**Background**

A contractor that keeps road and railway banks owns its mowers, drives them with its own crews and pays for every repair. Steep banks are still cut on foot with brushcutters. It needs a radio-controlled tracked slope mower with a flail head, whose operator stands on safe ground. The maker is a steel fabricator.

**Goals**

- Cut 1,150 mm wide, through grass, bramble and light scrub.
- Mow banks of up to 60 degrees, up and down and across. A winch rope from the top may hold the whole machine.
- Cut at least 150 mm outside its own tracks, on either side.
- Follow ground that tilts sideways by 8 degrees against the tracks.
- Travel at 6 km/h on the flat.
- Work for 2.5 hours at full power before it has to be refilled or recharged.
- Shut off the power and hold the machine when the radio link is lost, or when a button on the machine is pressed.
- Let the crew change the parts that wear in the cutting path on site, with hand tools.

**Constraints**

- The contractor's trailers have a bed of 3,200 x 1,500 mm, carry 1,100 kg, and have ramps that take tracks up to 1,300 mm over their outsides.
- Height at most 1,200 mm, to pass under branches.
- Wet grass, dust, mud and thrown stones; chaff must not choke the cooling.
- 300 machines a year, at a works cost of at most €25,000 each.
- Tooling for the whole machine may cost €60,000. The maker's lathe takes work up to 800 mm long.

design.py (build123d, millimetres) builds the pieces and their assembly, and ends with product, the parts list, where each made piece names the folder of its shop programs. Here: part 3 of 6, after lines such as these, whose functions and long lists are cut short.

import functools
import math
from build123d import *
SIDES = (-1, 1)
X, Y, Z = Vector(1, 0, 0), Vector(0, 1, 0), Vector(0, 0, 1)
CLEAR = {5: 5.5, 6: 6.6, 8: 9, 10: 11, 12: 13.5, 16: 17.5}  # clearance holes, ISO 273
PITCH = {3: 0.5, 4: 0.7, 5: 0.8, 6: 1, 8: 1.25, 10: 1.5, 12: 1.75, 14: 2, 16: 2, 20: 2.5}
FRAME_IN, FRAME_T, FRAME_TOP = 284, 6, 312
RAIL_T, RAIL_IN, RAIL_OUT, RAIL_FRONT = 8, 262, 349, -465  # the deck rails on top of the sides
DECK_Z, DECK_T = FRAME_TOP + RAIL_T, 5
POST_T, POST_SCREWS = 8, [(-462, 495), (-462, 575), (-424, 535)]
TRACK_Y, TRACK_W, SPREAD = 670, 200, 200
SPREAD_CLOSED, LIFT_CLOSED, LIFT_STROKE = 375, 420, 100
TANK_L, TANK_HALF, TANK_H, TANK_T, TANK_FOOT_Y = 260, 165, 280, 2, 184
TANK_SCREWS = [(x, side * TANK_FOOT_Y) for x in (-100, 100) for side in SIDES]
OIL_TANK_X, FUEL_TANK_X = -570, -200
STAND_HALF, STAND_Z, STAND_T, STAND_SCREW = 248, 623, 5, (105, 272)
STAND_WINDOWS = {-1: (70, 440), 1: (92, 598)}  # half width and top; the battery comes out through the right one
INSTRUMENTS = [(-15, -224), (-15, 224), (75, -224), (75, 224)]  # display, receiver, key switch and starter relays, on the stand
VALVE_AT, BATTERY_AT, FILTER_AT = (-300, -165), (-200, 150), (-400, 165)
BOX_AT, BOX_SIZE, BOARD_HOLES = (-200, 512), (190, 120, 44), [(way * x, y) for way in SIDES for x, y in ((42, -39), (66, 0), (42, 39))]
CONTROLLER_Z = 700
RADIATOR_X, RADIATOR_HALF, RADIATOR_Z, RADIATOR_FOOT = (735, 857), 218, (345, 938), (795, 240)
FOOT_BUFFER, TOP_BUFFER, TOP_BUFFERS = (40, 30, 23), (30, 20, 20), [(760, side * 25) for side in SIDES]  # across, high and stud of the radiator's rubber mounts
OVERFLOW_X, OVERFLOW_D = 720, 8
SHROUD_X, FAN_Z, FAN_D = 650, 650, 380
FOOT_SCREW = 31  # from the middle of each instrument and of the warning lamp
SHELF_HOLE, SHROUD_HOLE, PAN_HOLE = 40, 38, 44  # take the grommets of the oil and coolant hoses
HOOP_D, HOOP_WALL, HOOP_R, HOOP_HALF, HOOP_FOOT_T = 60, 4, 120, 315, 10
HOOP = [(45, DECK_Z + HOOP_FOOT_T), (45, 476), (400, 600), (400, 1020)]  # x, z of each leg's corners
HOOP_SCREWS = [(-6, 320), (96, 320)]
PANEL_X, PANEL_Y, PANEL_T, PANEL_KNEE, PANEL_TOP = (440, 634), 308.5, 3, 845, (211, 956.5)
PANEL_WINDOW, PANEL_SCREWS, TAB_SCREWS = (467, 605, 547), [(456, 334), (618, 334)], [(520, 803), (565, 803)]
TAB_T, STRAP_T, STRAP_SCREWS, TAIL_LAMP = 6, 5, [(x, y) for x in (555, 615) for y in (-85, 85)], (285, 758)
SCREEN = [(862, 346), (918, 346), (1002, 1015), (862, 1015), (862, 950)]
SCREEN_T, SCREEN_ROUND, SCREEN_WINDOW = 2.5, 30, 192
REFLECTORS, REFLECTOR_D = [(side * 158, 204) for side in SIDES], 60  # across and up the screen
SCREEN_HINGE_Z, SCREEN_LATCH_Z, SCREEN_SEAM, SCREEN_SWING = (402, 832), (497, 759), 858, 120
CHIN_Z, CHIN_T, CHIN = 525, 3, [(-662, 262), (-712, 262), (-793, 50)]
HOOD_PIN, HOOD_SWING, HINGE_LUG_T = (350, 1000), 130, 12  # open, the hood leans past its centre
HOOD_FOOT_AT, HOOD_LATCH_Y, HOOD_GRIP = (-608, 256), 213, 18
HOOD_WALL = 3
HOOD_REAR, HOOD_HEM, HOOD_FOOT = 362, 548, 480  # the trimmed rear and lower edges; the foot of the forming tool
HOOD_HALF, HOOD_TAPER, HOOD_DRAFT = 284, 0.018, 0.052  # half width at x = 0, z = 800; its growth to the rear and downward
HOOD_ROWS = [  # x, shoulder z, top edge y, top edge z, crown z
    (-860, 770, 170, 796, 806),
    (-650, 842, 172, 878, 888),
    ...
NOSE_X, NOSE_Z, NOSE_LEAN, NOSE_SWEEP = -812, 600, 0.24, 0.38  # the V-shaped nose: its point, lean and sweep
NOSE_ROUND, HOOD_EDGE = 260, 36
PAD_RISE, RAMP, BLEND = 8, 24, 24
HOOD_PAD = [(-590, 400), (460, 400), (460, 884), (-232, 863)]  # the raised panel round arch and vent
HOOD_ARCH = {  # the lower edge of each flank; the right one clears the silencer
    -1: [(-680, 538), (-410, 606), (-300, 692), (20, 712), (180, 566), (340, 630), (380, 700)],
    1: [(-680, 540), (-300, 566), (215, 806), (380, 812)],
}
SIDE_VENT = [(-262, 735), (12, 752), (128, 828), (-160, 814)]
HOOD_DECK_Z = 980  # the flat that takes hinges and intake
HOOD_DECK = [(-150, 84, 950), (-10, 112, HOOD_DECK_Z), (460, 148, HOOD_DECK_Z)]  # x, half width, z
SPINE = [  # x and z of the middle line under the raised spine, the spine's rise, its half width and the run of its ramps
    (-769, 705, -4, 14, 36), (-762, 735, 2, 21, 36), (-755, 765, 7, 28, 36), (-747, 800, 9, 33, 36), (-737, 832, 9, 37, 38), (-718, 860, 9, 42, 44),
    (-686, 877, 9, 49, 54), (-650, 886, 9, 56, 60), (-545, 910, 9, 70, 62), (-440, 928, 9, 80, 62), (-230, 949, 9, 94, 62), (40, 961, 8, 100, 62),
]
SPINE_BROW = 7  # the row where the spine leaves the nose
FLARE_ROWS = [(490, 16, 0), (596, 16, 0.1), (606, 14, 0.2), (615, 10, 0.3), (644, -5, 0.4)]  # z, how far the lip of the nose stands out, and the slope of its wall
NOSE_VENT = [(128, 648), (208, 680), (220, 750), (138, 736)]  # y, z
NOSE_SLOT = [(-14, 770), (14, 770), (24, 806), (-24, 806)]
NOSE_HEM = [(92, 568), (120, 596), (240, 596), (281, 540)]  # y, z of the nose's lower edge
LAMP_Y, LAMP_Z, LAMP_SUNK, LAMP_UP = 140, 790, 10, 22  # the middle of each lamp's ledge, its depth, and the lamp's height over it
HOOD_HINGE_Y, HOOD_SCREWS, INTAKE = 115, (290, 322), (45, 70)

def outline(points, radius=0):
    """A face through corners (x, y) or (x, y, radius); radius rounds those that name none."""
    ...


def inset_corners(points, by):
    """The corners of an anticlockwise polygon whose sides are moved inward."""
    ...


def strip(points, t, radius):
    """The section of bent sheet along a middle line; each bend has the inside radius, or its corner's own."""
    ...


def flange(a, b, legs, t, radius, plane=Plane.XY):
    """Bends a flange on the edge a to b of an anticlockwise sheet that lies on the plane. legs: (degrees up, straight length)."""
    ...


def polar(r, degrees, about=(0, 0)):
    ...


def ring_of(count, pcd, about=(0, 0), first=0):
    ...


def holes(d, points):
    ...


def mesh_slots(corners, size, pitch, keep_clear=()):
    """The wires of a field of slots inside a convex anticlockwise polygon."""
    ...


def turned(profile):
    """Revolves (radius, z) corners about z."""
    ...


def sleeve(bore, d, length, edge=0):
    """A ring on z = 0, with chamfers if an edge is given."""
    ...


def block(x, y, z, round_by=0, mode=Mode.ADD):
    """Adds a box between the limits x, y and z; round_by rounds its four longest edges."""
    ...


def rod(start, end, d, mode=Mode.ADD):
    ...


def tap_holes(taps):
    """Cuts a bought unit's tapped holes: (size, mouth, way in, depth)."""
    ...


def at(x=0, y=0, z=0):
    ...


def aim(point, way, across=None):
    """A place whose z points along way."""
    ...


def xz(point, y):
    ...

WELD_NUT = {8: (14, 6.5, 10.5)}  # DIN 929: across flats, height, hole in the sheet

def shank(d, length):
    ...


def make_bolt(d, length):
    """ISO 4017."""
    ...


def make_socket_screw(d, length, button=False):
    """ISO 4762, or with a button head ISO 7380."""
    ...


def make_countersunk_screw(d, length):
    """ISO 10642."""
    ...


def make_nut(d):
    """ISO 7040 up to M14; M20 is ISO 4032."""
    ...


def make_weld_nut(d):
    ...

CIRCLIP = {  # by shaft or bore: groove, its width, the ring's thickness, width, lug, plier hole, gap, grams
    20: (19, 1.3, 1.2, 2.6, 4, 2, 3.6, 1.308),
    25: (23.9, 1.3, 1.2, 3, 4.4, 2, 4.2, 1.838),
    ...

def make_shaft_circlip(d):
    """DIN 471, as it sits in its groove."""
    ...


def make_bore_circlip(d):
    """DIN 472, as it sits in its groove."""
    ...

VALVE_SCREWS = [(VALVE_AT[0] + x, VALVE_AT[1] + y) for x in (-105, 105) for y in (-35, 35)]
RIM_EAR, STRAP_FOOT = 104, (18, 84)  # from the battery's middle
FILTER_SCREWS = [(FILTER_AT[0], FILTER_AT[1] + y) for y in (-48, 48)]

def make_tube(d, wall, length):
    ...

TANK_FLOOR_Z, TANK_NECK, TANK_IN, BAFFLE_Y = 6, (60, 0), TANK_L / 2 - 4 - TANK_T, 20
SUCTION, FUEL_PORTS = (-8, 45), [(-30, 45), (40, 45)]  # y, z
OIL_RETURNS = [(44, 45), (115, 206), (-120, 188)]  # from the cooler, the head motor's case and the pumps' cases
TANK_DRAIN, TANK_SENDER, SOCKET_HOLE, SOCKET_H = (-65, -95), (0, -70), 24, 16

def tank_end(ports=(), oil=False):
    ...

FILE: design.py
def make_oil_tank_back():
    return tank_end(OIL_RETURNS[1:], True)


def make_fuel_tank_back():
    return tank_end(FUEL_PORTS)


def make_tank_baffle():
    """Sends the returning oil round the tank before it is drawn again."""
    low = TANK_FLOOR_Z + TANK_T
    with BuildPart() as baffle:
        with BuildSketch():
            add(outline([(-50, low), (TANK_IN, low), (TANK_IN, 160), (-50, 160, 10)]))
        extrude(amount=TANK_T)
    return baffle.part


SUCTION_PIPE = (48.3, 3.2, 110)  # DN 40: across, wall, long


def make_suction_pipe():
    """Draws from the middle of the tank's floor, which stays under oil whichever way the machine leans."""
    return make_tube(*SUCTION_PIPE)


def make_tank_floor():
    with BuildPart() as floor:
        with BuildSketch():
            Rectangle(2 * TANK_IN, 2 * (TANK_HALF - TANK_T))
            holes(SOCKET_HOLE, [TANK_DRAIN])
        extrude(amount=TANK_T)
    return floor.part


def make_filler_neck():
    return turned([(22, -TANK_T), (24.8, -TANK_T), (24.8, 0), (29, 0), (29, 28), (22, 28)])


def make_tank_socket(bore, hole=SOCKET_HOLE):
    a, b = bore / 2, hole / 2
    return turned([(a, -TANK_T), (b - 0.2, -TANK_T), (b - 0.2, 0), (b + 3, 0), (b + 3, SOCKET_H), (a, SOCKET_H)])


def make_drain_plug():
    """DIN 908, M18 x 1.5."""
    with BuildPart() as plug:
        add(turned(shank(18, 12) + [(11.5, 0), (11.5, 4), (0, 4)]))
        with BuildSketch(Plane.XY.offset(4)):
            RegularPolygon(4, 6, major_radius=False)
        extrude(amount=-7.5, mode=Mode.SUBTRACT)
    return plug.part


def make_level_sender():
    """Its probe reaches to 30 over the floor."""
    with BuildPart() as sender:
        add(turned([(0, -258), (6, -258), (6, -12), (9, -12), (9, 0), (0, 0)]))
        with BuildSketch():
            RegularPolygon(27 / 2, 6, major_radius=False)
        extrude(amount=12)
    return sender.part


def make_filler_cap():
    return turned([(29, 8), (36, 8), (38, 12), (38, 30), (34, 36), (0, 36), (0, 28), (29, 28)])


def make_tank_stand():
    t = STAND_T
    y = STAND_HALF + t / 2
    half = [(STAND_SCREW[1] + 14, DECK_Z + t / 2), (y, DECK_Z + t / 2), (y, STAND_Z - t / 2)]
    with BuildPart() as stand:
        with BuildSketch(Plane.YZ):
            add(strip(half + [(-y, z) for y, z in half[::-1]], t, 8))
        extrude(amount=TANK_L / 2, both=True)
        for side, (wide, top) in STAND_WINDOWS.items():
            with BuildSketch(Plane.XZ):
                add(outline([(-wide, 345), (wide, 345), (wide, top), (-wide, top)], 15))
            extrude(amount=-side * 300, mode=Mode.SUBTRACT)
        with BuildSketch(Plane.XY.offset(STAND_Z)):
            RectangleRounded(180, 260, 20)
            with Locations(*TANK_SCREWS):
                Circle(WELD_NUT[8][2] / 2)
            with Locations(*[(x + way * FOOT_SCREW, y) for x, y in INSTRUMENTS for way in SIDES]):
                Circle(5 / 2)
        extrude(amount=-t, mode=Mode.SUBTRACT)
        for side in SIDES:
            for way in SIDES:
                rod((way * STAND_SCREW[0], side * STAND_SCREW[1], DECK_Z), (way * STAND_SCREW[0], side * STAND_SCREW[1], DECK_Z + t), CLEAR[8], Mode.SUBTRACT)
        for way in SIDES:
            rod((way * CASE_EAR, -STAND_HALF, BOX_AT[1]), (way * CASE_EAR, -STAND_HALF - t, BOX_AT[1]), 5, Mode.SUBTRACT)
    return stand.part


def make_controller_plate():
    """Welded to the front edge of the stand."""
    half, low, top = CASE_EAR + 14, STAND_Z - STAND_T - 6, CONTROLLER_Z + 40
    with BuildPart() as plate:
        with BuildSketch():
            add(outline([(-half, low), (half, low), (half, top), (-half, top)], 10))
            holes(5, [(side * CASE_EAR, CONTROLLER_Z) for side in SIDES])
        extrude(amount=STAND_T)
    return plate.part


def make_valve_bank():
    """Five solenoid sections: lift, side shift, left and right spread, auxiliary couplers."""
    with BuildPart() as bank:
        block((-118, 118), (-48, 48), (0, 10))
        block((-88, 88), (-40, 40), (0, 62))
        for k in range(-2, 3):
            block((34 * k - 15, 34 * k + 15), (-28, 28), (62, 104))
            rod((34 * k, -66, 84), (34 * k, 66, 84), 28)
        rod((-88, 0, 36), (-116, 0, 36), 28)  # the float valve opens both ends of the lift cylinders to the tank, so that the head rides on its roller
        for x, y in VALVE_SCREWS:
            rod((x - VALVE_AT[0], y - VALVE_AT[1], 0), (x - VALVE_AT[0], y - VALVE_AT[1], 10), CLEAR[8], Mode.SUBTRACT)
    return bank.part


def make_oil_filter():
    with BuildPart() as unit:
        block((-18, 18), (-62, 62), (0, 10))
        add(turned([(0, 0), (32, 0), (32, 50), (30, 52), (30, 160), (22, 172), (0, 172)]))
        for x, y in FILTER_SCREWS:
            rod((0, y - FILTER_AT[1], 0), (0, y - FILTER_AT[1], 10), CLEAR[8], Mode.SUBTRACT)
    return unit.part


BATTERY, RIM_T, STRAP_SECTION = (166, 126, 162), 6, (60, 4)  # case YIX30L, without its terminals
TERMINALS, TERMINAL_Z = [(-60, 42), (60, 42)], 175  # minus, plus
BATTERY_TAPS = [(6, (*p, TERMINAL_Z), -Z, 11) for p in TERMINALS]


def make_battery():
    l, w, h = BATTERY
    with BuildPart() as battery:
        block((-l / 2, l / 2), (-w / 2, w / 2), (0, h), 6)
        for x, y in TERMINALS:
            block((x - 10, x + 10), (y - 10, y + 10), (h, TERMINAL_Z))
        tap_holes(BATTERY_TAPS)
    return battery.part


def make_battery_fuse():
    """Its bar bolts on the plus terminal, at the origin."""
    with BuildPart() as fuse:
        block((-42, 10), (-10, 10), (0, 3))
        block((-42, -20), (-10, 10), (3, 26), 2)
        rod((0, 0, 0), (0, 0, 3), CLEAR[6], Mode.SUBTRACT)
    return fuse.part


def make_battery_isolator():
    """Its bar bolts on the minus terminal, at the origin; the knob opens it."""
    with BuildPart() as isolator:
        block((-62, 10), (-10, 10), (0, 3))
        rod((-32, 0, 3), (-32, 0, 14), 18)
        rod((-32, 0, 14), (-32, 0, 28), 30)
        rod((0, 0, 0), (0, 0, 3), CLEAR[6], Mode.SUBTRACT)
    return isolator.part


def make_battery_rim():
    x, inner, outer = RIM_EAR + 14, -BATTERY[1] / 2 - 11, STRAP_FOOT[1] + 12
    with BuildPart() as rim:
        with BuildSketch():
            add(outline([(-x, inner), (x, inner), (x, outer), (-x, outer)], 10))
            RectangleRounded(BATTERY[0] + 0.6, BATTERY[1] + 0.6, 0.5, mode=Mode.SUBTRACT)
            holes(CLEAR[8], [(way * x, y) for x, y in ((RIM_EAR, 0), STRAP_FOOT) for way in SIDES])
        extrude(amount=RIM_T)
    return rim.part


def make_battery_strap():
    """Hooks over the battery, and is bolted down on the side that the window shows."""
    w, t = STRAP_SECTION
    y, foot, top = BATTERY[1] / 2 + 0.5 + t / 2, RIM_T + t / 2, BATTERY[2] + t / 2
    with BuildPart() as strap:
        with BuildSketch(Plane.YZ):
            add(strip([(STRAP_FOOT[1] + 12, foot), (y, foot), (y, top), (-y, top), (-y, top - 28)], t, t))
        extrude(amount=w / 2, both=True)
        for way in SIDES:
            rod((way * STRAP_FOOT[0], STRAP_FOOT[1], RIM_T), (way * STRAP_FOOT[0], STRAP_FOOT[1], RIM_T + t), CLEAR[8], Mode.SUBTRACT)
    return strap.part


CASE_EAR, CASE_WALL, BOARD_Z = BOX_SIZE[0] / 2 + 12, 3, 9
LID_SCREWS = [(x * (BOX_SIZE[0] / 2 - 8), y * (BOX_SIZE[1] / 2 - 8)) for x in SIDES for y in SIDES]
CASE_TAPS = [(3, (*p, BOARD_Z), -Z, 7) for p in BOARD_HOLES] + [(4, (*p, BOX_SIZE[2] - 4), -Z, 12) for p in LID_SCREWS]
GLANDS, GLAND_Z = (40, 22, -22, -40), 20


def case_ears():
    block((-CASE_EAR - 10, CASE_EAR + 10), (-14, 14), (0, 3))
    for way in SIDES:
        rod((way * CASE_EAR, 0, 0), (way * CASE_EAR, 0, 3), CLEAR[5], Mode.SUBTRACT)


def make_relay_box():
    l, w, h = BOX_SIZE
    with BuildPart() as box:
        with BuildSketch():
            RectangleRounded(l, w, 6)
        extrude(amount=h - 4)
        block((CASE_WALL - l / 2, l / 2 - CASE_WALL), (CASE_WALL - w / 2, w / 2 - CASE_WALL), (CASE_WALL, h), mode=Mode.SUBTRACT)
        for p in LID_SCREWS:
            rod((*p, 0), (*p, h - 4), 12)
        for p in BOARD_HOLES:
            rod((*p, 0), (*p, BOARD_Z), 7)
        for y in GLANDS:
            for way in SIDES:
                rod((way * l / 2, y, GLAND_Z), (way * (l / 2 + 18), y, GLAND_Z), 16)
                rod((way * (l / 2 - CASE_WALL), y, GLAND_Z), (way * (l / 2 + 18), y, GLAND_Z), 10.2, Mode.SUBTRACT)
        rod((0, -w / 2, GLAND_Z), (0, -w / 2 - 18, GLAND_Z), 16)
        rod((0, CASE_WALL - w / 2, GLAND_Z), (0, -w / 2 - 18, GLAND_Z), 6.2, Mode.SUBTRACT)
        case_ears()
        tap_holes(CASE_TAPS)
    return box.part


def make_relay_box_lid():
    with BuildPart() as lid:
        with BuildSketch():
            RectangleRounded(*BOX_SIZE[:2], 6)
            holes(4.5, LID_SCREWS)
        extrude(amount=4)
    return lid.part


BOARD_SIZE = (144, 90)


def make_relay_board():
    with BuildPart() as board:
        with BuildSketch():
            Rectangle(*BOARD_SIZE)
            holes(3.2, BOARD_HOLES)
        extrude(amount=1.6)
    return board.part


def make_valve_controller():
    l, w, _ = BOX_SIZE
    with BuildPart() as unit:
        block((10 - l / 2, l / 2 - 10), (6 - w / 2, w / 2 - 6), (0, 34), 6)
        block((-68, 68), (0, w / 2 + 10), (6, 30))  # keyed sockets
        case_ears()
    return unit.part


def instrument_foot():
    block((-42, 42), (-15, 15), (0, 4))
    for x in (-FOOT_SCREW, FOOT_SCREW):
        rod((x, 0, 0), (x, 0, 4), CLEAR[5], Mode.SUBTRACT)


def make_display():
    """Shows the hours, and the engine's warnings; it looks toward -y."""
    with BuildPart() as display:
        instrument_foot()
        block((-16, 16), (-18, 15), (0, 30))
        block((-42, 42), (-48, -16), (2, 76), 8)
        block((-30, 30), (-48, -47), (22, 62), mode=Mode.SUBTRACT)
    return display.part


def make_receiver():
    """With its aerial, and the charging slot for the transmitter's battery."""
    with BuildPart() as receiver:
        instrument_foot()
        block((-22, 22), (-18, 22), (0, 130), 5)
        block((-15, 15), (10, 22), (30, 100), mode=Mode.SUBTRACT)
        rod((0, 0, 130), (0, 0, 215), 8)
    return receiver.part


def make_key_switch():
    """In its housing, with the key toward -y."""
    with BuildPart() as switch:
        instrument_foot()
        block((-20, 20), (-18, 18), (0, 52), 4)
        rod((0, -18, 30), (0, -25, 30), 26)
        block((-1.5, 1.5), (-46, -25), (19, 41))
    return switch.part


def make_starter_relays():
    """Two relays and their fuses under one cover: one for the starter's solenoid, one for the glow plugs."""
    with BuildPart() as relays:
        instrument_foot()
        block((-22, 22), (-18, 20), (0, 66), 4)
    return relays.part


SHROUD_T, SHROUD_Z, SHROUD_SCREWS = 1.5, (352, 926), [(745, z) for z in (459, 644, 829)]
FAN_SCREWS = ring_of(4, FAN_D + 50, (0, FAN_Z), 45)
HINGE_SCREWS = [(x, z) for x in (-17, 19) for z in (-18, 18)]
LATCH_SCREWS = [(x, z) for x in (-30, 22) for z in (-13, 13)]
COOLANT_PORTS = [(150, 870), (-140, 412)]
SEAM_SCREWS = {side: [(SCREEN_SEAM + x, z0 + z) for z0 in heights for x, z in points] for side, heights, points in ((-1, SCREEN_LATCH_Z, LATCH_SCREWS), (1, SCREEN_HINGE_Z, HINGE_SCREWS))}
RADIATOR_TAPS = [(5, (x, side * RADIATOR_HALF, z), Y * -side, 12) for side in SIDES for x, z in SHROUD_SCREWS + SEAM_SCREWS[side] if x < SCREEN_SEAM]
RADIATOR_TAPS += [(8, (*p, RADIATOR_Z[1]), -Z, TOP_BUFFER[2] + 2) for p in TOP_BUFFERS]
RADIATOR_SOLE, RADIATOR_CAP = FRAME_TOP + FOOT_BUFFER[1], (795, 80)


def make_radiator():
    """Coolant radiator and oil cooler side by side, between two side tanks."""
    (x0, x1), (z0, z1), half = RADIATOR_X, RADIATOR_Z, RADIATOR_HALF
    with BuildPart() as radiator:
        block((x0, x1), (-half, half), (z0, z1), 4)
        for face, way in ((x0, 1), (x1, -1)):
            for y in ((-half + 22, -70), (-58, half - 22)):
                block((face, face + way * 16), y, (z0 + 45, z1 - 45), mode=Mode.SUBTRACT)
        rod((*RADIATOR_CAP, z1), (*RADIATOR_CAP, z1 + 18), 48)
        for side in SIDES:
            x, y = RADIATOR_FOOT[0], side * RADIATOR_FOOT[1]
            block((x - 30, x + 30), (y - side * 60, y + side * 20), (RADIATOR_SOLE, RADIATOR_SOLE + 8))
            rod((x, y, RADIATOR_SOLE), (x, y, RADIATOR_SOLE + 8), CLEAR[8], Mode.SUBTRACT)
        tap_holes(RADIATOR_TAPS)
    return radiator.part


def make_rubber_mount(d, high, stud):
    """A stud M8 below z = 0, and a tapped hole on top."""
    return turned([(0, -stud), (3.4, -stud), (4, 0.6 - stud), (4, 0), (d / 2, 0), (d / 2, high), (4, high), (4, high - 9), (0, high - 9)])


def make_hose_clip():
    """Its foot lies on z = 0; the hose runs along y."""
    x, r = OVERFLOW_X - SHROUD_SCREWS[0][0], OVERFLOW_D / 2
    with BuildPart() as clip:
        block((x - r - 2, 8), (-7, 7), (0, 2))
        rod((x, -7, r + 2), (x, 7, r + 2), OVERFLOW_D + 4)
        rod((x, -7, r + 2), (x, 7, r + 2), OVERFLOW_D, Mode.SUBTRACT)
        rod((0, 0, 0), (0, 0, 2), CLEAR[5], Mode.SUBTRACT)
    return clip.part


def make_fan_shroud():
    t, (z0, z1) = SHROUD_T, SHROUD_Z
    y, plane = RADIATOR_HALF - t, Plane.YZ.offset(SHROUD_X)
    deep = RADIATOR_X[0] - SHROUD_X - 2 * t
    with BuildPart() as shroud:
        with BuildSketch(plane):
            add(outline([(-y, z0), (y, z0), (y, z1), (-y, z1)]))
            holes(FAN_D + 10, [(0, FAN_Z)])
            holes(CLEAR[5], FAN_SCREWS)
            holes(SHROUD_HOLE, COOLANT_PORTS)
        extrude(amount=t)
        flange((y, z0 + 1), (y, z1 - 1), [(90, deep + 30)], t, t, plane)
        flange((-y, z1 - 1), (-y, z0 + 1), [(90, deep + 30)], t, t, plane)
        flange((y - 1, z1), (1 - y, z1), [(90, deep - 1)], t, t, plane)
        flange((1 - y, z0), (y - 1, z0), [(90, deep - 1)], t, t, plane)
        for x, z in SHROUD_SCREWS:
            rod((x, -300, z), (x, 300, z), CLEAR[5], Mode.SUBTRACT)
    return shroud.part


FAN_TAPS = [(5, (0, y, z - FAN_Z), -X, 12) for y, z in FAN_SCREWS]


def make_fan_motor():
    """Reversing motor in its finger guard, which bears on x = 0."""
    with BuildPart() as fan:
        rod((-24, 0, 0), (0, 0, 0), FAN_D + 24)
        rod((-24, 0, 0), (0, 0, 0), FAN_D + 10, Mode.SUBTRACT)
        for _, mouth, _, _ in FAN_TAPS:
            end = Vector(mouth)
            rod(end, end - X * 24, 40)
            rod((-16, 0, 0), end - X * 16, 14)
        add([aim((-18, 0, 0), X) * sleeve(d, d + 8, 4) for d in range(130, FAN_D, 24)])
        rod((-62, 0, 0), (0, 0, 0), 112)
        rod((-50, 0, 0), (0, 0, 0), 12.1, Mode.SUBTRACT)
        tap_holes(FAN_TAPS)
    return fan.part


def make_fan_impeller():
    with BuildPart() as blade:
        with BuildSketch(Plane.XY.offset(55)):
            Rectangle(44, 3, rotation=50)
        with BuildSketch(Plane.XY.offset(FAN_D / 2 - 5)):
            Rectangle(76, 3, rotation=64)
        loft(ruled=True)
    with BuildPart() as impeller:
        rod((-49.9, 0, 0), (10, 0, 0), 12)
        rod((2, 0, 0), (44, 0, 0), 124)
        add([Rot(360 / 7 * k, 0, 0) * Pos(23, 0, 0) * blade.part for k in range(7)])
    return impeller.part


# ---------------------------------------------------------------- coupler posts
BLOCK_Y = RAIL_OUT + POST_T
AUX_PORTS = [(30, 572, 1), (30, 505, 1), (24, 474, 0.6)]  # from the post, height, scale
COVER_TOP, VALVE_COVER_SCREWS = 604, [(-455, 512), (-425, 570)]
POST_TAPS = {side: [(8, (x, side * BLOCK_Y, z), Y * side, 16) for x, z in POST_SCREWS] for side in SIDES}
AUX_TAPS = POST_TAPS[-1] + [(5, (x, -BLOCK_Y - 58, z), Y, 12) for x, z in VALVE_COVER_SCREWS]
PORT_TAPS = [(20 * size, (-478, -BLOCK_Y - y, z), X, 12) for y, z, size in AUX_PORTS]


def make_coupler_block():
    with BuildPart() as unit:
        block((-478, -410), (-BLOCK_Y, -BLOCK_Y - 58), (462, COVER_TOP - 6), 4)
        tap_holes(AUX_TAPS + PORT_TAPS)
    return unit.part


def make_quick_coupler(size):
    """Both halves, coupled, and blanked off until a tool needs them; it screws in at z = 0."""
    rows = [(10, -10), (10, 0), (17, 0), (17, 22), (15, 24), (15, 48), (19, 50), (19, 98), (16, 100), (16, 128), (18, 130), (18, 146), (12, 148), (12, 170), (14, 172), (14, 206), (11, 210)]
    return turned([(0, -10)] + [(r * size, z if z < 0 else z * size) for r, z in rows] + [(0, 210 * size)])


STOP_AT = (-352, -BLOCK_Y - 28, 566)


def make_valve_cover():
    """Its face lies outside the coupler block; the rear flange takes the stop button."""
    t, plane = 2, Plane((0, -BLOCK_Y - 60, 0), x_dir=X, z_dir=Y)
    x0, x1, z0, z1 = -472, STOP_AT[0] - 8, 472, COVER_TOP - 8
    with BuildPart() as cover:
        with BuildSketch(plane):
            add(outline([(x0, -z1), (x1, -z1), (x1, -z0 - 14), (x1 - 14, -z0), (x0, -z0)]))
            holes(CLEAR[5], [(x, -z) for x, z in VALVE_COVER_SCREWS])
        extrude(amount=t)
        flange((x0, -z1), (x1 - 1, -z1), [(90, 50)], t, 6, plane)
        flange((x1, -z1 + 1), (x1, -z0 - 16), [(90, 50)], t, 6, plane)
        rod(Vector(STOP_AT) - X * t, STOP_AT, 22.3, Mode.SUBTRACT)
    return cover.part


def make_stop_button():
    """The panel's outer face is z = 0."""
    return turned([(0, -14), (11, -14), (11, 0), (14.5, 0), (14.5, 8), (11, 10), (11, 18), (20, 18), (20, 26), (16, 31), (6, 33), (0, 33)])


def make_stop_contacts():
    """With the ring nut, which draws against a 2 mm sheet."""
    return turned([(0, -40), (15, -40), (15, -2), (11, -2), (11, -16), (0, -16)])


def make_multi_coupler():
    """Supply, return and drain of the head, closed together by one lever."""
    y0, y1 = BLOCK_Y, BLOCK_Y + 96
    with BuildPart() as unit:
        block((-500, -404), (y0, y1), (480, 610), 6)
        block((-560, -420), (y0 + 8, y1 - 8), (570, 655), 10)
        for y in (y0, y1 - 8):
            with BuildSketch(Plane.XZ.offset(-y - 8)):
                add(outline([(-580, 606, 14), (-500, 612, 30), (-330, 672, 20), (-215, 664, 8), (-215, 686, 8), (-400, 700, 60), (-540, 690, 30), (-590, 650, 30)]))
                SlotArc(Edge.make_three_point_arc((-520, 680), (-550, 664), (-562, 634)), 10, mode=Mode.SUBTRACT)  # the cam that draws the halves together
                holes(10, [(-526, 630)])
            extrude(amount=8)
        rod((-228, y0, 676), (-228, y1, 676), 22)
        for y, z, d in ((y0 + 30, 632, 28), (y1 - 30, 626, 32), (y0 + 48, 592, 18)):
            rod((-560, y, z), (-630, y, z), d)
        tap_holes(POST_TAPS[1])
    return unit.part


# ---------------------------------------------------------------- hoop, side panels and screen
def make_hoop():
    leg = lambda side: [xz(p, side * HOOP_HALF) for p in HOOP]
    with BuildPart() as hoop:
        with BuildLine() as path:
            FilletPolyline(*leg(-1), *leg(1)[::-1], radius=HOOP_R)
        with BuildSketch(Plane(leg(-1)[0])):
            Circle(HOOP_D / 2)
            Circle(HOOP_D / 2 - HOOP_WALL, mode=Mode.SUBTRACT)
        sweep(path=path.wire())
    return hoop.part


def make_hoop_foot():
    with BuildPart() as foot:
        with BuildSketch():
            add(outline([(-26, 278), (116, 278), (116, 352), (-26, 352)], 10))
            holes(CLEAR[12], HOOP_SCREWS)
            holes(10, [(HOOP[0][0], HOOP_HALF)])  # vents the tube
        extrude(amount=HOOP_FOOT_T)
    return foot.part


def make_hoop_tab():
    x = HOOP[2][0] + math.sqrt((HOOP_D / 2) ** 2 - (HOOP_HALF - PANEL_Y + PANEL_T / 2) ** 2) + 0.1
    end, z = TAB_SCREWS[1]
    with BuildPart() as tab:
        with BuildSketch():
            add(outline([(x, z - 34), (end + 16, z - 16, 10), (end + 16, z + 16, 10), (x, z + 34)]))
            holes(6, TAB_SCREWS)
        extrude(amount=TAB_T)
    return tab.part


def make_hinge_lug():
    x, z = HOOD_PIN
    with BuildPart() as lug:
        with BuildSketch():
            add(outline([(x - 12, z - 13, 11), (392, z - 4), (384, z + 36), (x - 12, z + 10, 11)]))
            holes(HOOP_D, [HOOP[3]])
            holes(8, [HOOD_PIN])
        extrude(amount=HINGE_LUG_T)
    return lug.part


WORK_LAMP_X = 585
LAMP_SCREWS = [(WORK_LAMP_X + way * FOOT_SCREW, 0) for way in SIDES]


def side_panel(side):
    (x0, x1), t, y = PANEL_X, PANEL_T, PANEL_Y
    wall = Plane((0, y + t / 2, 0), x_dir=X, z_dir=-Y)
    with BuildPart() as panel:
        with BuildSketch(Plane.YZ.offset(x0)):
            add(strip([(RAIL_OUT, DECK_Z + t / 2), (y, DECK_Z + t / 2), (y, PANEL_KNEE), PANEL_TOP, (1, PANEL_TOP[1])], t, t))
        extrude(amount=x1 - x0)
        flange((x1, 620), (x1, PANEL_KNEE - 14), [(90, 38)], t, t, wall)
        flange((x0, 545), (x0, DECK_Z + 20), [(45, 62)], t, t, wall)
        left, right, top = PANEL_WINDOW  # the track's motor comes in here when the track is drawn in
        with BuildSketch(wall.offset(-t)):
            add(outline([(left, DECK_Z - 5), (right, DECK_Z - 5), (right, top, 22), (left, top, 22)]))
            with Locations(*TAB_SCREWS):
                Circle(CLEAR[6] / 2)
        extrude(amount=3 * t, mode=Mode.SUBTRACT)
        for p in PANEL_SCREWS:
            rod((*p, DECK_Z), (*p, DECK_Z + t), CLEAR[8], Mode.SUBTRACT)
        for p in STRAP_SCREWS[1::2]:
            rod((*p, PANEL_TOP[1] - t), (*p, PANEL_TOP[1] + t), CLEAR[6], Mode.SUBTRACT)
        for p in LAMP_SCREWS:  # notches clear the lamp's screws
            rod((*p, PANEL_TOP[1] - t), (*p, PANEL_TOP[1] + t), 10, Mode.SUBTRACT)
        for z, d in ((-45, CLEAR[5]), (0, 14), (45, CLEAR[5])):
            rod((x1, TAIL_LAMP[0], TAIL_LAMP[1] + z), (x1 + 2 * t, TAIL_LAMP[0], TAIL_LAMP[1] + z), d, Mode.SUBTRACT)
        if side < 0:
            mirror(about=Plane.XZ, mode=Mode.REPLACE)
    return panel.part


def make_left_panel():
    return side_panel(-1)


def make_right_panel():
    return side_panel(1)

def make_panel_strap():
    """Joins the panels; its tongue holds the top of the radiator."""
    half = [(541, 100), (629, 100), (629, 45), (TOP_BUFFERS[0][0] + 20, 45)]
    with BuildPart() as strap:
        with BuildSketch():
            add(outline(half + [(x, -y) for x, y in half[::-1]], 8))
            holes(CLEAR[6], STRAP_SCREWS)
            holes(CLEAR[8], TOP_BUFFERS)
            holes(5, LAMP_SCREWS)
        extrude(amount=STRAP_T)
    return strap.part


def make_work_lamp():
    with BuildPart() as lamp:
        instrument_foot()
        block((-12, 12), (-14, 14), (0, 34))
        block((-26, 26), (-62, 62), (30, 84), 10)
    return lamp.part


def make_tail_lamp():
    with BuildPart() as lamp:
        with BuildSketch():
            RectangleRounded(28, 112, 8)
            holes(CLEAR[5], [(0, -45), (0, 45)])
        extrude(amount=5)
        block((-10, 10), (-35, 35), (0, 12), 4)
    return lamp.part


SCREEN_UP = (xz(SCREEN[2], 0) - xz(SCREEN[1], 0)).normalized()
SCREEN_PLANE = Plane(xz(SCREEN[1], 0), x_dir=-Y, z_dir=SCREEN_UP.cross(Y)).offset(-SCREEN_T / 2)  # the outside of the rear face; y runs up it, z points in
SCREEN_HALF = RADIATOR_HALF - 3
MESH_SCREWS = [(side * (SCREEN_WINDOW + 10), h) for side in SIDES for h in (140, 360, 580)]
SIDE_SCREWS = [(h, 19) for h in (150, 360, 570)]  # up the rear face, and in from it


def make_screen_frame():
    t, top = SCREEN_T, math.dist(SCREEN[1], SCREEN[2])
    with BuildPart() as frame:
        with BuildSketch(Plane.XZ):
            add(strip([*SCREEN[:2], (*SCREEN[2], SCREEN_ROUND), *SCREEN[3:]], t, 3))
        extrude(amount=SCREEN_HALF, both=True)
        flange((SCREEN_HALF, 12), (SCREEN_HALF, top - 44), [(90, 24)], t, 3, SCREEN_PLANE)
        flange((-SCREEN_HALF, top - 44), (-SCREEN_HALF, 12), [(90, 24)], t, 3, SCREEN_PLANE)
        w = SCREEN_WINDOW
        with BuildSketch(SCREEN_PLANE.offset(-1)):
            add(outline([(-w, 118, 12), (0, 212, 20), (w, 118, 12), (w, top - 60), (-w, top - 60)]))
            with Locations(*MESH_SCREWS):
                Circle(5 / 2)
        extrude(amount=t + 1.5, mode=Mode.SUBTRACT)
        block((940, 1020), (-w, w), (SCREEN[2][1] - 80, SCREEN[2][1] + 10), mode=Mode.SUBTRACT)
        for h, deep in SIDE_SCREWS:
            rod(SCREEN_PLANE.from_local_coords((-300, h, deep)), SCREEN_PLANE.from_local_coords((300, h, deep)), CLEAR[5], Mode.SUBTRACT)
    return frame.part


MESH_T = 1.5


def make_screen_mesh():
    t, half, top = MESH_T, SCREEN_HALF - 1, math.dist(SCREEN[1], SCREEN[2])
    radius, turn = SCREEN_ROUND - t, math.degrees(math.atan2(SCREEN_UP.Z, -SCREEN_UP.X))
    end = top - (SCREEN_ROUND + SCREEN_T / 2) * math.tan(math.radians(turn) / 2)
    plane, w = SCREEN_PLANE.offset(SCREEN_T), SCREEN_WINDOW - 3
    slots = mesh_slots([(-w, 135), (w, 135), (w, end - 6), (-w, end - 6)], (3.5, 34), (9, 40), REFLECTORS)
    with BuildPart() as mesh:
        with BuildSketch(plane):
            add(Face(Wire.make_polygon([(-half, 105), (half, 105), (half, end), (-half, end)]), slots))
            with Locations(*MESH_SCREWS):
                SlotOverall(9, CLEAR[5], rotation=90, mode=Mode.SUBTRACT)
        extrude(amount=t)
        flange((half, end), (-half, end), [(turn, 40)], t, radius, plane)
    return mesh.part


def make_reflector():
    r = REFLECTOR_D / 2
    return turned([(0, 0), (r, 0), (r, 6, 2), (r - 3, 6), (r - 3, 5), (0, 5)])


def screen_point(h, deep):
    p = SCREEN_PLANE.from_local_coords((0, h, deep))
    return (p.X, p.Z)


def screen_side(side):
    (x, z0), z1 = SCREEN[0], SCREEN[2][1]
    rise = lambda z: screen_point((z - SCREEN[1][1] - 6 * SCREEN_UP.X) / SCREEN_UP.Z, 6)[0]
    corners = [(x - 2, z0), (rise(z0), z0), (rise(z1), z1), (x - 2, z1)]
    screws = SEAM_SCREWS[side]
    spots = [p for p in screws if p[0] > SCREEN_SEAM] + [screen_point(*p) for p in SIDE_SCREWS]
    field = [(x + 8, z0 + 110), (rise(z0 + 110) - 27, z0 + 110), (rise(z1 - 16) - 27, z1 - 16), (x + 8, z1 - 16)]
    with BuildPart() as plate:
        with BuildSketch():
            add(Face(outline([(*p, r) for p, r in zip(corners, (3, 3, 26, 3))]).outer_wire(), mesh_slots(field, (3.5, 34), (9, 40), spots)))
            holes(CLEAR[5], spots)
        extrude(amount=SCREEN_T)
    return plate.part


def make_left_screen_side():
    return screen_side(-1)


def make_right_screen_side():
    return screen_side(1)


KNUCKLE, LATCH_PIVOT = (1, 8), (-18, 18)  # from the seam, and out from the radiator's side


def hinge_leaf(way):
    x, z = KNUCKLE
    block((x + way * 8, way * 30), (-29, 29), (0, 6))
    for p in HINGE_SCREWS:
        rod((*p, 0), (*p, 6), CLEAR[5], Mode.SUBTRACT)
    for low, high in [(-14.8, 14.8)] if way > 0 else [(-29, -15), (15, 29)]:
        rod((x, low, z), (x, high, z), 14)
        block((x, x + way * 8), (low, high), (2, 6))


def make_fixed_hinge_leaf():
    with BuildPart() as leaf:
        hinge_leaf(-1)
        rod((KNUCKLE[0], -29, KNUCKLE[1]), (KNUCKLE[0], 29, KNUCKLE[1]), 6)
    return leaf.part


def make_screen_hinge_leaf():
    with BuildPart() as leaf:
        hinge_leaf(1)
        rod((KNUCKLE[0], -29, KNUCKLE[1]), (KNUCKLE[0], 29, KNUCKLE[1]), 6.1, Mode.SUBTRACT)
    return leaf.part


def latch_fork(plate, fork, gap):
    block(plate, (-20, 20), (0, 6))
    for p in LATCH_SCREWS:
        rod((*p, 0), (*p, 6), CLEAR[5], Mode.SUBTRACT)
    for side in SIDES:
        block(fork, (side * gap / 2, side * 9), (6, 24))


def make_latch_foot():
    x, z = LATCH_PIVOT
    with BuildPart() as foot:
        latch_fork((-38, -8), (x - 6, x + 6), 12)
        rod((x, -9, z), (x, 9, z), 5)
    return foot.part


def make_latch_keeper():
    with BuildPart() as keeper:
        latch_fork((2, 30), (5, 15), 10)
    return keeper.part


def make_latch_strap():
    """Stretched until its ball lies behind the keeper's fork."""
    x, z = LATCH_PIVOT
    with BuildPart() as strap:
        rod((x, -5.9, z), (x, 5.9, z), 13)
        rod((x, 0, z), (42, 0, z), 9)
        with Locations(Location((20.8, 0, z), (0, 90, 0))):
            Sphere(8)
        rod((42, -22, z), (42, 22, z), 14)
        rod((x, -9, z), (x, 9, z), 5.1, Mode.SUBTRACT)
    return strap.part


# ---------------------------------------------------------------- hood
def hood_side(x, z):
    return HOOD_HALF + HOOD_TAPER * x - HOOD_DRAFT * (z - 800)


def side_plane(side, out=0):
    """One flank of the hood: x runs to the rear, y up, and the origin lies under x = 0 at z = 0."""
    normal = Vector(-HOOD_TAPER, side, HOOD_DRAFT).normalized()
    return Plane(Vector(0, side * hood_side(0, 0), 0) + normal * out, x_dir=(1, side * HOOD_TAPER, 0), z_dir=normal * -side)


def trim_plane(side):
    """A flank is trimmed while the hood lies on the other one. As on side_plane, sketches are drawn in x and z."""
    other = side_plane(-side)
    return Plane(Vector(0, side * (hood_side(0, 700) + PAD_RISE), 700) - other.y_dir * 700, x_dir=other.x_dir, z_dir=other.z_dir)


def nose_plane(side, y, z, out=0, lean=NOSE_LEAN):
    """One half of the nose, with its origin at y, z; its z looks forward."""
    normal = Vector(-1, side * NOSE_SWEEP, lean).normalized()
    origin = Vector(NOSE_X + NOSE_LEAN * (z - NOSE_Z) + NOSE_SWEEP * y, side * y, z)
    return Plane(origin + normal * out, x_dir=(-side * NOSE_SWEEP, -1, 0), z_dir=normal)


def plateau(plane, corners, base, top, inset):
    """A raised panel with sloping edges: its corners at height base over the plane, its face at height top."""
    way, run = math.copysign(1, top - base), 1 / math.tan(math.radians(RAMP))
    start = base - way * inset / math.cos(math.radians(RAMP))
    end = top - way * inset
    with BuildPart(mode=Mode.PRIVATE) as panel:
        for height in (start, end):
            with BuildSketch(plane.offset(height)):
                Polygon(*inset_corners(corners, abs(height - start) * run), align=None)
        loft(ruled=True)
        fillet(panel.faces().sort_by(Axis(plane.origin, plane.z_dir * way))[-1].edges(), BLEND - inset)
    return panel.part


def ridge(half, top, run, drop, inset):
    """The section of a raised strip with ramps on both sides."""
    corners = inset_corners([(-half - run, top - drop), (half + run, top - drop), (half, top), (-half, top)], inset)
    return outline([(*corner, r) for corner, r in zip(corners, (0, 0, BLEND - inset, BLEND - inset))])


@functools.cache
def hood_core(inset):
    """The plain wedge: a loft along x, cut off by the nose, with its front edge rounded."""
    low = HOOD_FOOT - 40
    with BuildPart() as core:
        for x, shoulder, top_y, top_z, crown in HOOD_ROWS:
            half = [(0, crown), (-top_y, top_z), (-hood_side(x, shoulder), shoulder), (-hood_side(x, low), low)]
            corners = inset_corners(half + [(-y, z) for y, z in half[:0:-1]], inset)
            radii = [700 - inset, 90 - inset, 44 - inset, 0, 0, 44 - inset, 90 - inset]
            with BuildSketch(Plane.YZ.offset(x)):
                add(outline([(*corner, r) for corner, r in zip(corners, radii)]))
        loft()
        tip = NOSE_X + NOSE_LEAN * (400 - NOSE_Z) + inset * math.hypot(1, NOSE_SWEEP, NOSE_LEAN)
        with BuildSketch(Plane.XY.offset(400)):
            add(outline([(tip, 0, NOSE_ROUND - inset), (tip + 400 * NOSE_SWEEP, -400), (600, -400), (600, 400), (tip + 400 * NOSE_SWEEP, 400)]))
        extrude(amount=700, dir=(NOSE_LEAN, 0, 1), mode=Mode.INTERSECT)
        nose = [f for f in core.faces() if f.normal_at().X < -0.8]
        rim = [e for f in nose for e in f.edges() if sum(any(e.is_same(o) for o in g.edges()) for g in nose) == 1 and e.center().Z > low + 20]
        fillet(rim, HOOD_EDGE - inset)
    return core.part


@functools.cache
def hood_body(inset):
    """The hood as a solid; with its wall as the inset, the room inside it."""
    core = hood_core(inset)
    rows = list(zip(SPINE, SPINE[:1] + SPINE, SPINE[1:] + SPINE[-1:]))
    with BuildPart() as spine:
        for stretch in (rows[:SPINE_BROW + 1], rows[SPINE_BROW:]):
            for (x, z, rise, half, run), before, after in stretch:
                with BuildSketch(Plane((x, 0, z), x_dir=Y, z_dir=xz(after, 0) - xz(before, 0))):
                    add(ridge(half, rise, run, 26, inset))
            loft()
    with BuildPart() as deck:
        for x, half, z in HOOD_DECK:
            with BuildSketch(Plane.YZ.offset(x)):
                add(ridge(half, z, 60, 35, inset))
        loft(ruled=True)
    with BuildPart() as flare:
        for z, out, drop in FLARE_ROWS:
            tip = NOSE_X + NOSE_LEAN * (z - NOSE_Z) - out
            half = hood_side(-700, z) + out / 2
            corners = inset_corners([(tip, 0), (tip + half * NOSE_SWEEP, -half), (-560, 30 - half), (-560, half - 30), (tip + half * NOSE_SWEEP, half)], inset)
            with BuildSketch(Plane.XY.offset(z - inset * drop)):
                add(outline([(*corner, r and r - inset) for corner, r in zip(corners, (NOSE_ROUND, 30, 0, 0, 30))]))
        loft(ruled=True)
    with BuildPart() as body:
        add(core)
        add(spine.part)
        add(flare.part)
        add(deck.part)
        for side in SIDES:
            add(plateau(side_plane(side), HOOD_PAD, side * 6, -side * PAD_RISE, inset))
            add(lamp_ledge(side, inset), mode=Mode.SUBTRACT)
        with Locations((0, 0, HOOD_FOOT + 20)):
            Box(2000, 1000, 200, align=(Align.CENTER, Align.CENTER, Align.MAX), mode=Mode.SUBTRACT)
    return body.part


def lamp_plane(side):
    return nose_plane(side, LAMP_Y, LAMP_Z, -LAMP_SUNK, HOOD_DRAFT)


def lamp_ledge(side, inset):
    """The scoop that one lamp sits in."""
    back, ramp = [(-60, 5), (60, 5), (60, 110), (-60, 110)], math.radians(RAMP)
    with BuildPart(mode=Mode.PRIVATE) as scoop:
        for height in (-inset, 16):
            grow = height / math.tan(ramp) + inset / math.sin(ramp)
            with BuildSketch(lamp_plane(side).offset(height)):
                add(outline(inset_corners(back, -grow), 6 + grow))
        loft(ruled=True)
    return scoop.part


def arch_window(side):
    first, *middle, last = HOOD_ARCH[side]
    return outline([(first[0], 520), first, *[(*p, 30) for p in middle], last, (last[0], 520)])


def nose_windows():
    hem = [(*p, 10) for p in NOSE_HEM[:-1]] + [(*NOSE_HEM[-1], 0), (NOSE_HEM[-1][0], 520, 0)]
    vents = [outline([(side * y, z) for y, z in NOSE_VENT], 8) for side in SIDES]
    leads = [Face(Wire.make_circle(7, Plane((side * LAMP_Y, LAMP_Z + LAMP_UP, 0)))) for side in SIDES]
    return [outline([(-y, z, r) for y, z, r in hem[::-1]] + hem), outline(NOSE_SLOT, 6), *vents, *leads]


def make_hood():
    outside, room = hood_body(0), hood_body(HOOD_WALL)
    with BuildPart() as hood:
        add(outside)
        add(room, mode=Mode.SUBTRACT)
        split(bisect_by=Plane.YZ.offset(HOOD_REAR), keep=Keep.BOTTOM)
        split(bisect_by=Plane.XY.offset(HOOD_HEM), keep=Keep.TOP)
        for side in SIDES:
            with BuildSketch(trim_plane(side)):
                add(arch_window(side))
                add(outline(SIDE_VENT, 8))
            extrude(amount=120, both=True, mode=Mode.SUBTRACT)
        with BuildSketch(Plane.YZ.offset(-900)):
            add(nose_windows())
        extrude(amount=240, mode=Mode.SUBTRACT)
        with BuildSketch(Plane.XY.offset(HOOD_DECK_Z)):
            with Locations(*[(x, side * HOOD_HINGE_Y) for x in HOOD_SCREWS for side in SIDES]):
                Circle(CLEAR[6] / 2)
            with Locations(INTAKE):
                Circle(25)
        extrude(amount=-10, mode=Mode.SUBTRACT)
    return hood.part


def make_vent_mesh(corners):
    """Lies behind an opening with these corners, and laps it by 9."""
    if Face(Wire.make_polygon(corners)).normal_at().Z < 0:
        corners = corners[::-1]
    with BuildPart() as mesh:
        with BuildSketch():
            add(Face(outline(inset_corners(corners, -9), 17).outer_wire(), mesh_slots(corners, (2.5, 12), (6.5, 16))))
        extrude(amount=1)
    return mesh.part


def make_side_mesh():
    return make_vent_mesh(SIDE_VENT)


NOSE_MESH_AT = (175, 710)


def make_nose_mesh():
    plane = nose_plane(-1, *NOSE_MESH_AT)
    spots = [plane.to_local_coords(nose_plane(-1, y, z).origin) for y, z in NOSE_VENT]
    return make_vent_mesh([(p.X, p.Y) for p in spots])


def make_head_lamp():
    with BuildPart() as lamp:
        with BuildSketch():
            RectangleRounded(112, 30, 8)
        extrude(amount=7)
        with BuildSketch():
            RectangleRounded(88, 20, 6)
        extrude(amount=12)
    return lamp.part


def make_intake_cap():
    """Rain cap; its neck snaps into the hood."""
    with BuildPart() as cap:
        add(turned([(21, -10), (24, -10), (25.5, -HOOD_WALL - 0.1), (24.9, -HOOD_WALL - 0.1), (24.9, 0), (48, 0), (48, 22), (36, 34), (14, 36), (0, 36), (0, 24), (21, 24)]))
        for angle in (0, 60, 120):
            add(Rot(0, 0, angle) * Solid.make_box(110, 18, 12, Plane((-55, -9, 7))), mode=Mode.SUBTRACT)
    return cap.part


def hood_hinge(side):
    """The low part of its ear comes to rest on the hoop when the hood is open."""
    (x, z), front, ear = HOOD_PIN, HOOD_SCREWS[0] - 14, HOOD_HINGE_Y + 24
    up = polar(1, 90 - HOOD_SWING)
    rest = z + (HOOP[3][0] - x) * up[0] + (HOOP[3][1] - z) * up[1] - HOOP_D / 2
    with BuildPart() as leaf:
        with BuildSketch(Plane.YZ.offset(front)):
            add(strip([(HOOD_HINGE_Y - 14, HOOD_DECK_Z + 1.5), (ear, HOOD_DECK_Z + 1.5), (ear, z + 13)], 3, 3))
        extrude(amount=HOOD_REAR - front)
        with BuildSketch(Plane.XZ.offset(-ear)):
            add(outline([(front - 1, rest), (x - 20, rest, 4), (x - 10, z + 14), (front - 1, z + 14)]))
            with Locations(HOOD_PIN):
                Circle(10.3 / 2)
        extrude(amount=3, both=True, mode=Mode.SUBTRACT)
        for x in HOOD_SCREWS:
            rod((x, HOOD_HINGE_Y, HOOD_DECK_Z), (x, HOOD_HINGE_Y, HOOD_DECK_Z + 3), CLEAR[6], Mode.SUBTRACT)
        if side < 0:
            mirror(about=Plane.XZ, mode=Mode.REPLACE)
    return leaf.part


def make_left_hood_hinge():
    return hood_hinge(-1)


def make_right_hood_hinge():
    return hood_hinge(1)


def make_hood_doubler():
    """Bonded under the hood's deck, it spreads the load of the hinges."""
    with BuildPart() as doubler:
        with BuildSketch():
            add(outline([(170, -112), (345, -128), (345, 128), (170, 112)], 12))
            holes(CLEAR[6], [(x, side * HOOD_HINGE_Y) for x in HOOD_SCREWS for side in SIDES])
        extrude(amount=2)
    return doubler.part


HOOD_FOOT_Z = CHIN_Z + HOOD_GRIP - 3
FOOT_REACH = hood_side(HOOD_FOOT_AT[0], HOOD_FOOT_Z) - HOOD_WALL - 0.1 - HOOD_FOOT_AT[1]


def make_hood_foot():
    """Bonded inside the hood's flank; a latch holds it down on a buffer."""
    y = FOOT_REACH - 1.5
    with BuildPart() as foot:
        with BuildSketch(Plane.YZ):
            add(strip([(-16, 1.5), (y - 1.5 * HOOD_DRAFT, 1.5), (y - 78 * HOOD_DRAFT, 78)], 3, 3))
        extrude(amount=16, both=True)
    return foot.part


def make_hood_buffer():
    return turned([(0, 0), (10, 0), (6, 14, 2), (0, 14)])


def make_hood_latch_housing():
    """The panel's outer face is z = 0."""
    with BuildPart() as housing:
        rod((0, 0, 0), (0, 0, HOOD_GRIP - 0.2), 22)
        Box(22, 20, 2 * HOOD_GRIP, mode=Mode.INTERSECT)
        rod((0, 0, -5), (0, 0, 0), 28)
        rod((0, 0, -5), (0, 0, HOOD_GRIP), 12.1, Mode.SUBTRACT)
    return housing.part


WING_TAPS = [(6, (0, 0, HOOD_GRIP + 3.8), -Z, 12)]


def make_hood_latch_wing():
    with BuildPart() as wing:
        add(turned([(0, -8), (10, -8), (10, -5.1), (6, -5.1), (6, HOOD_GRIP), (0, HOOD_GRIP)]))
        block((-22, 22), (-4, 4), (-26, -8), 3)
        block((-4, 4), (-4, 4), (HOOD_GRIP, HOOD_GRIP + 3.8))
        tap_holes(WING_TAPS)
    return wing.part


def make_hood_latch_nut():
    with BuildPart() as nut:
        with BuildSketch():
            RegularPolygon(27 / 2, 6, major_radius=False)
            holes(22, [(0, 0)])
        extrude(amount=5)
    return nut.part


def make_hood_latch_cam():
    """Its ramped edges ride up on the hood's foot."""
    with BuildPart() as cam:
        with BuildSketch(Plane.YZ.offset(-10)):
            add(outline([(-5, 0), (5, 0), (10, 2.5), (10, 4), (-10, 4), (-10, 2.5)]))
        extrude(amount=55)
        Box(8.1, 8.1, 10, mode=Mode.SUBTRACT)
    return cam.part


def make_chin():
    with BuildPart() as chin:
        with BuildSketch():
            add(strip(CHIN + [(x, -y) for x, y in CHIN[::-1]], 2, 6))
        extrude(amount=72)
    return chin.part


def make_chin_floor():
    front, y = OIL_TANK_X - TANK_L / 2, TANK_HALF
    half = [(front, y), (-582, y), (-582, 276, 10), (-670, 276, 30), (CHIN[1][0] - 3, CHIN[1][1] + 5, 8), (CHIN[2][0] - 4, CHIN[2][1], 20)]
    with BuildSketch() as cut_out:  # of a quarter-turn latch
        Circle(22.5 / 2)
        Rectangle(20.3, 24, mode=Mode.INTERSECT)
    with BuildPart() as floor:
        with BuildSketch():
            add(outline(half + [(x, -y, *r) for x, y, *r in half[::-1]]))
            with Locations(*[(HOOD_FOOT_AT[0], side * HOOD_LATCH_Y) for side in SIDES]):
                add(cut_out.sketch, mode=Mode.SUBTRACT)
        extrude(amount=CHIN_T)
    return floor.part


# ---------------------------------------------------------------- listing pieces, joins and steps
PIECES, COPIES, PLACES, BODIES = {}, {}, {}, {"frame": []}
GREEN, ORANGE, BLACK, GREY = "#52b42c paint", "#f28314 paint", "#1d1e21 paint", "#b4b6b4 paint"
S235, S355, DC01, WEAR, C45, ALLOY = "mild steel S235", "structural steel S355", "steel DC01", "wear steel 450 HB", "steel C45", "alloy steel 42CrMo4"


def made(material, finish, **more):
    return {"material": material, "finish": finish, **more}


def bought(name, material, finish, grams, **more):
    return {"bought": name, "material": material, "finish": finish, "grams": grams, **more}


def threads(taps, pitch=None, male=False):
    return [{"male": male, "d": d, "pitch": pitch or PITCH[d], "from": [*Vector(mouth)], "to": [*(Vector(mouth) + way * depth)]} for d, mouth, way, depth in taps]


def put(name, entry, piece, places=(Location(),), body="frame"):
    """Lists a piece and gives its copies; body is one name, or a list among which the copies are split in equal consecutive runs."""
    bodies = [body] if isinstance(body, str) else body
    PIECES[name] = entry if "bought" in entry else {"folder": name.lower().replace(" ", "_"), **entry}
    COPIES[name] = [f"{name}-{k + 1}" for k in range(len(places))]
    for k, (copy, place) in enumerate(zip(COPIES[name], places)):
        PLACES[copy] = place
        BODIES.setdefault(bodies[k * len(bodies) // len(places)], []).append(copy)
    return [place * piece for place in places]


# Bolts are of class 10.9. Each one that has no nut with a nylon insert goes in with threadlocker.
def bolts(name, d, length, places, body="frame", finish="zinc steel"):
    return put(name, {"bought": f"ISO4017 M{d}x{length}", "finish": finish}, make_bolt(d, length), places, body)


def screws(name, d, length, places, body="frame", button=False):
    return put(name, {"bought": f"{'ISO7380' if button else 'ISO4762'} M{d}x{length}", "finish": "zinc steel"}, make_socket_screw(d, length, button), places, body)


def countersunk_screws(name, d, length, places, body):
    return put(name, {"bought": f"ISO10642 M{d}x{length}", "finish": "zinc steel"}, make_countersunk_screw(d, length), places, body)


def washers(name, d, places, body="frame"):
    return put(name, {"bought": f"ISO7089 M{d}", "finish": "zinc steel"}, sleeve(*WASHER[d]), places, body)


def nuts(name, d, places, body="frame", finish="zinc steel"):
    return put(name, {"bought": f"ISO7040 M{d}", "finish": finish}, make_nut(d), places, body)


def weld_nuts(name, d, places):
    flats, high, _ = WELD_NUT[d]
    entry = bought(f"hexagon weld nut DIN 929 M{d}", S235, BLACK, round((0.866 * flats**2 - 0.785 * d**2) * high * 0.00785), threads=threads([(d, (0, 0, -0.9), Z, high + 0.9)]))
    return put(name, entry, make_weld_nut(d), places)


def circlips(name, d, places, body="frame"):
    groove, slot, t, *_, grams = CIRCLIP[d]
    kind, make = ("bore circlip DIN 472", make_bore_circlip) if groove > d else ("shaft circlip DIN 471", make_shaft_circlip)
    entry = bought(f"{kind} {d} x {t}, groove {groove} x {slot}", "spring steel", "blackened spring steel", grams, flexible=True)
    return put(name, entry, make(d), raised(places, (slot - t) / 2), body)


def bushes(name, bore, d, length, places, body):
    entry = bought(f"wrapped composite bush {bore} x {d} x {length}", "steel with bronze and PTFE lining", "tin-plated steel", round((d * d - bore * bore) * length * 0.0059))
    return put(name, entry, sleeve(bore + 0.06, d, length, 0.4), places, body)


def raised(places, z):
    return [place * at(z=z) for place in places]


def behind(places, grip):
    """The places of the nuts of bolts that pass through so much."""
    return raised([place * FLIP for place in places], grip)


def round_about(places, points, z=0):
    return [place * at(*p, z) for place in places for p in points]


def both(place):
    return [place(side) for side in SIDES]


def copies(what):
    """A piece's name stands for all its copies."""
    return COPIES.get(what, [what]) if isinstance(what, str) else [copy for item in what for copy in copies(item)]


def of(side, name):
    """The left or the right half of a piece's copies."""
    half = len(COPIES[name]) // 2
    return COPIES[name][half:] if side > 0 else COPIES[name][:half]


def join(kind, these, those):
    """Deals these copies out to those, in turn."""
    these, those = copies(these), copies(those)
    count = max(len(these), len(those))
    return [[these[k * len(these) // count], those[k * len(those) // count], kind] for k in range(count)]


def digits(vector):
    return [round(v, 4) + 0 for v in vector]


def fit(what, travel, way=1):
    """Steps that bring copies in from a direction; 1 or -1 is each copy's own z."""
    lots = {}
    for copy in copies(what):
        lots.setdefault(tuple(digits(way if isinstance(way, Vector) else PLACES[copy].z_axis.direction * way)), []).append(copy)
    return [{"put": lot, "from": [*direction], "travel": travel} for direction, lot in lots.items()]


def outward(name, travel, way=1):
    return [step for side in SIDES for step in fit(of(side, name), travel, Y * side * way)]


def singly(what, travel):
    return [step for copy in copies(what) for step in fit(copy, travel)]


def carry(what, *moves, **more):
    return [{"put": copies(what), "path": [digits(move) for move in moves], **more}]


def group(name, first, *steps):
    return [{"group": name, "steps": [{"put": copies(first)}, *sum(steps, [])]}]


def joint(name, kind, on, point, axis, travel=None, moves=None, **more):
    return {"name": name, "type": kind, "on": on, "moves": moves or name, "at": digits(Vector(point)), "axis": digits(axis), **({"range": travel} if travel else {}), **more}


def lay(d, *corners, finish="black rubber"):
    """A hose or cable through corners (x, y, z), bent to 3.3 d. After a body's name the corners are that body's, and it hangs free on its way there."""
    spots, bodies, body = [], [], "frame"
    for corner in corners:
        if isinstance(corner, str):
            body = corner
        else:
            spots.append(Vector(corner))
            bodies.append(body)
    ways = [(b - a).normalized() for a, b in zip(spots, spots[1:])]
    through = [(bodies[0], spots[0], ways[0])]
    for k in range(1, len(ways)):
        leg = 3.3 * d * math.tan(math.radians(ways[k - 1].get_angle(ways[k])) / 2)
        for other, way, reach in ((k - 1, ways[k - 1], -leg), (k + 1, ways[k], leg)):
            spot = spots[k] + way * reach
            if bodies[other] == bodies[k] and (spot - through[-1][1]).dot(way) > d / 2 and (spot - spots[-1]).length > d / 2:
                through.append((bodies[k], spot, way))
    through.append((bodies[-1], spots[-1], ways[-1]))
    return {"d": d, "finish": finish, "through": [[body, digits(spot), digits(way)] for body, spot, way in through]}


WASHER = {6: (6.4, 12, 1.6), 8: (8.4, 16, 1.6), 10: (10.5, 20, 2)}
SPREAD_RAM, LIFT_RAM = (f"hydraulic cylinder 40/25 x {stroke}, {closed} between eyes for 20 mm pins, 180 bar" for stroke, closed in ((SPREAD, SPREAD_CLOSED), (LIFT_STROKE, LIFT_CLOSED)))
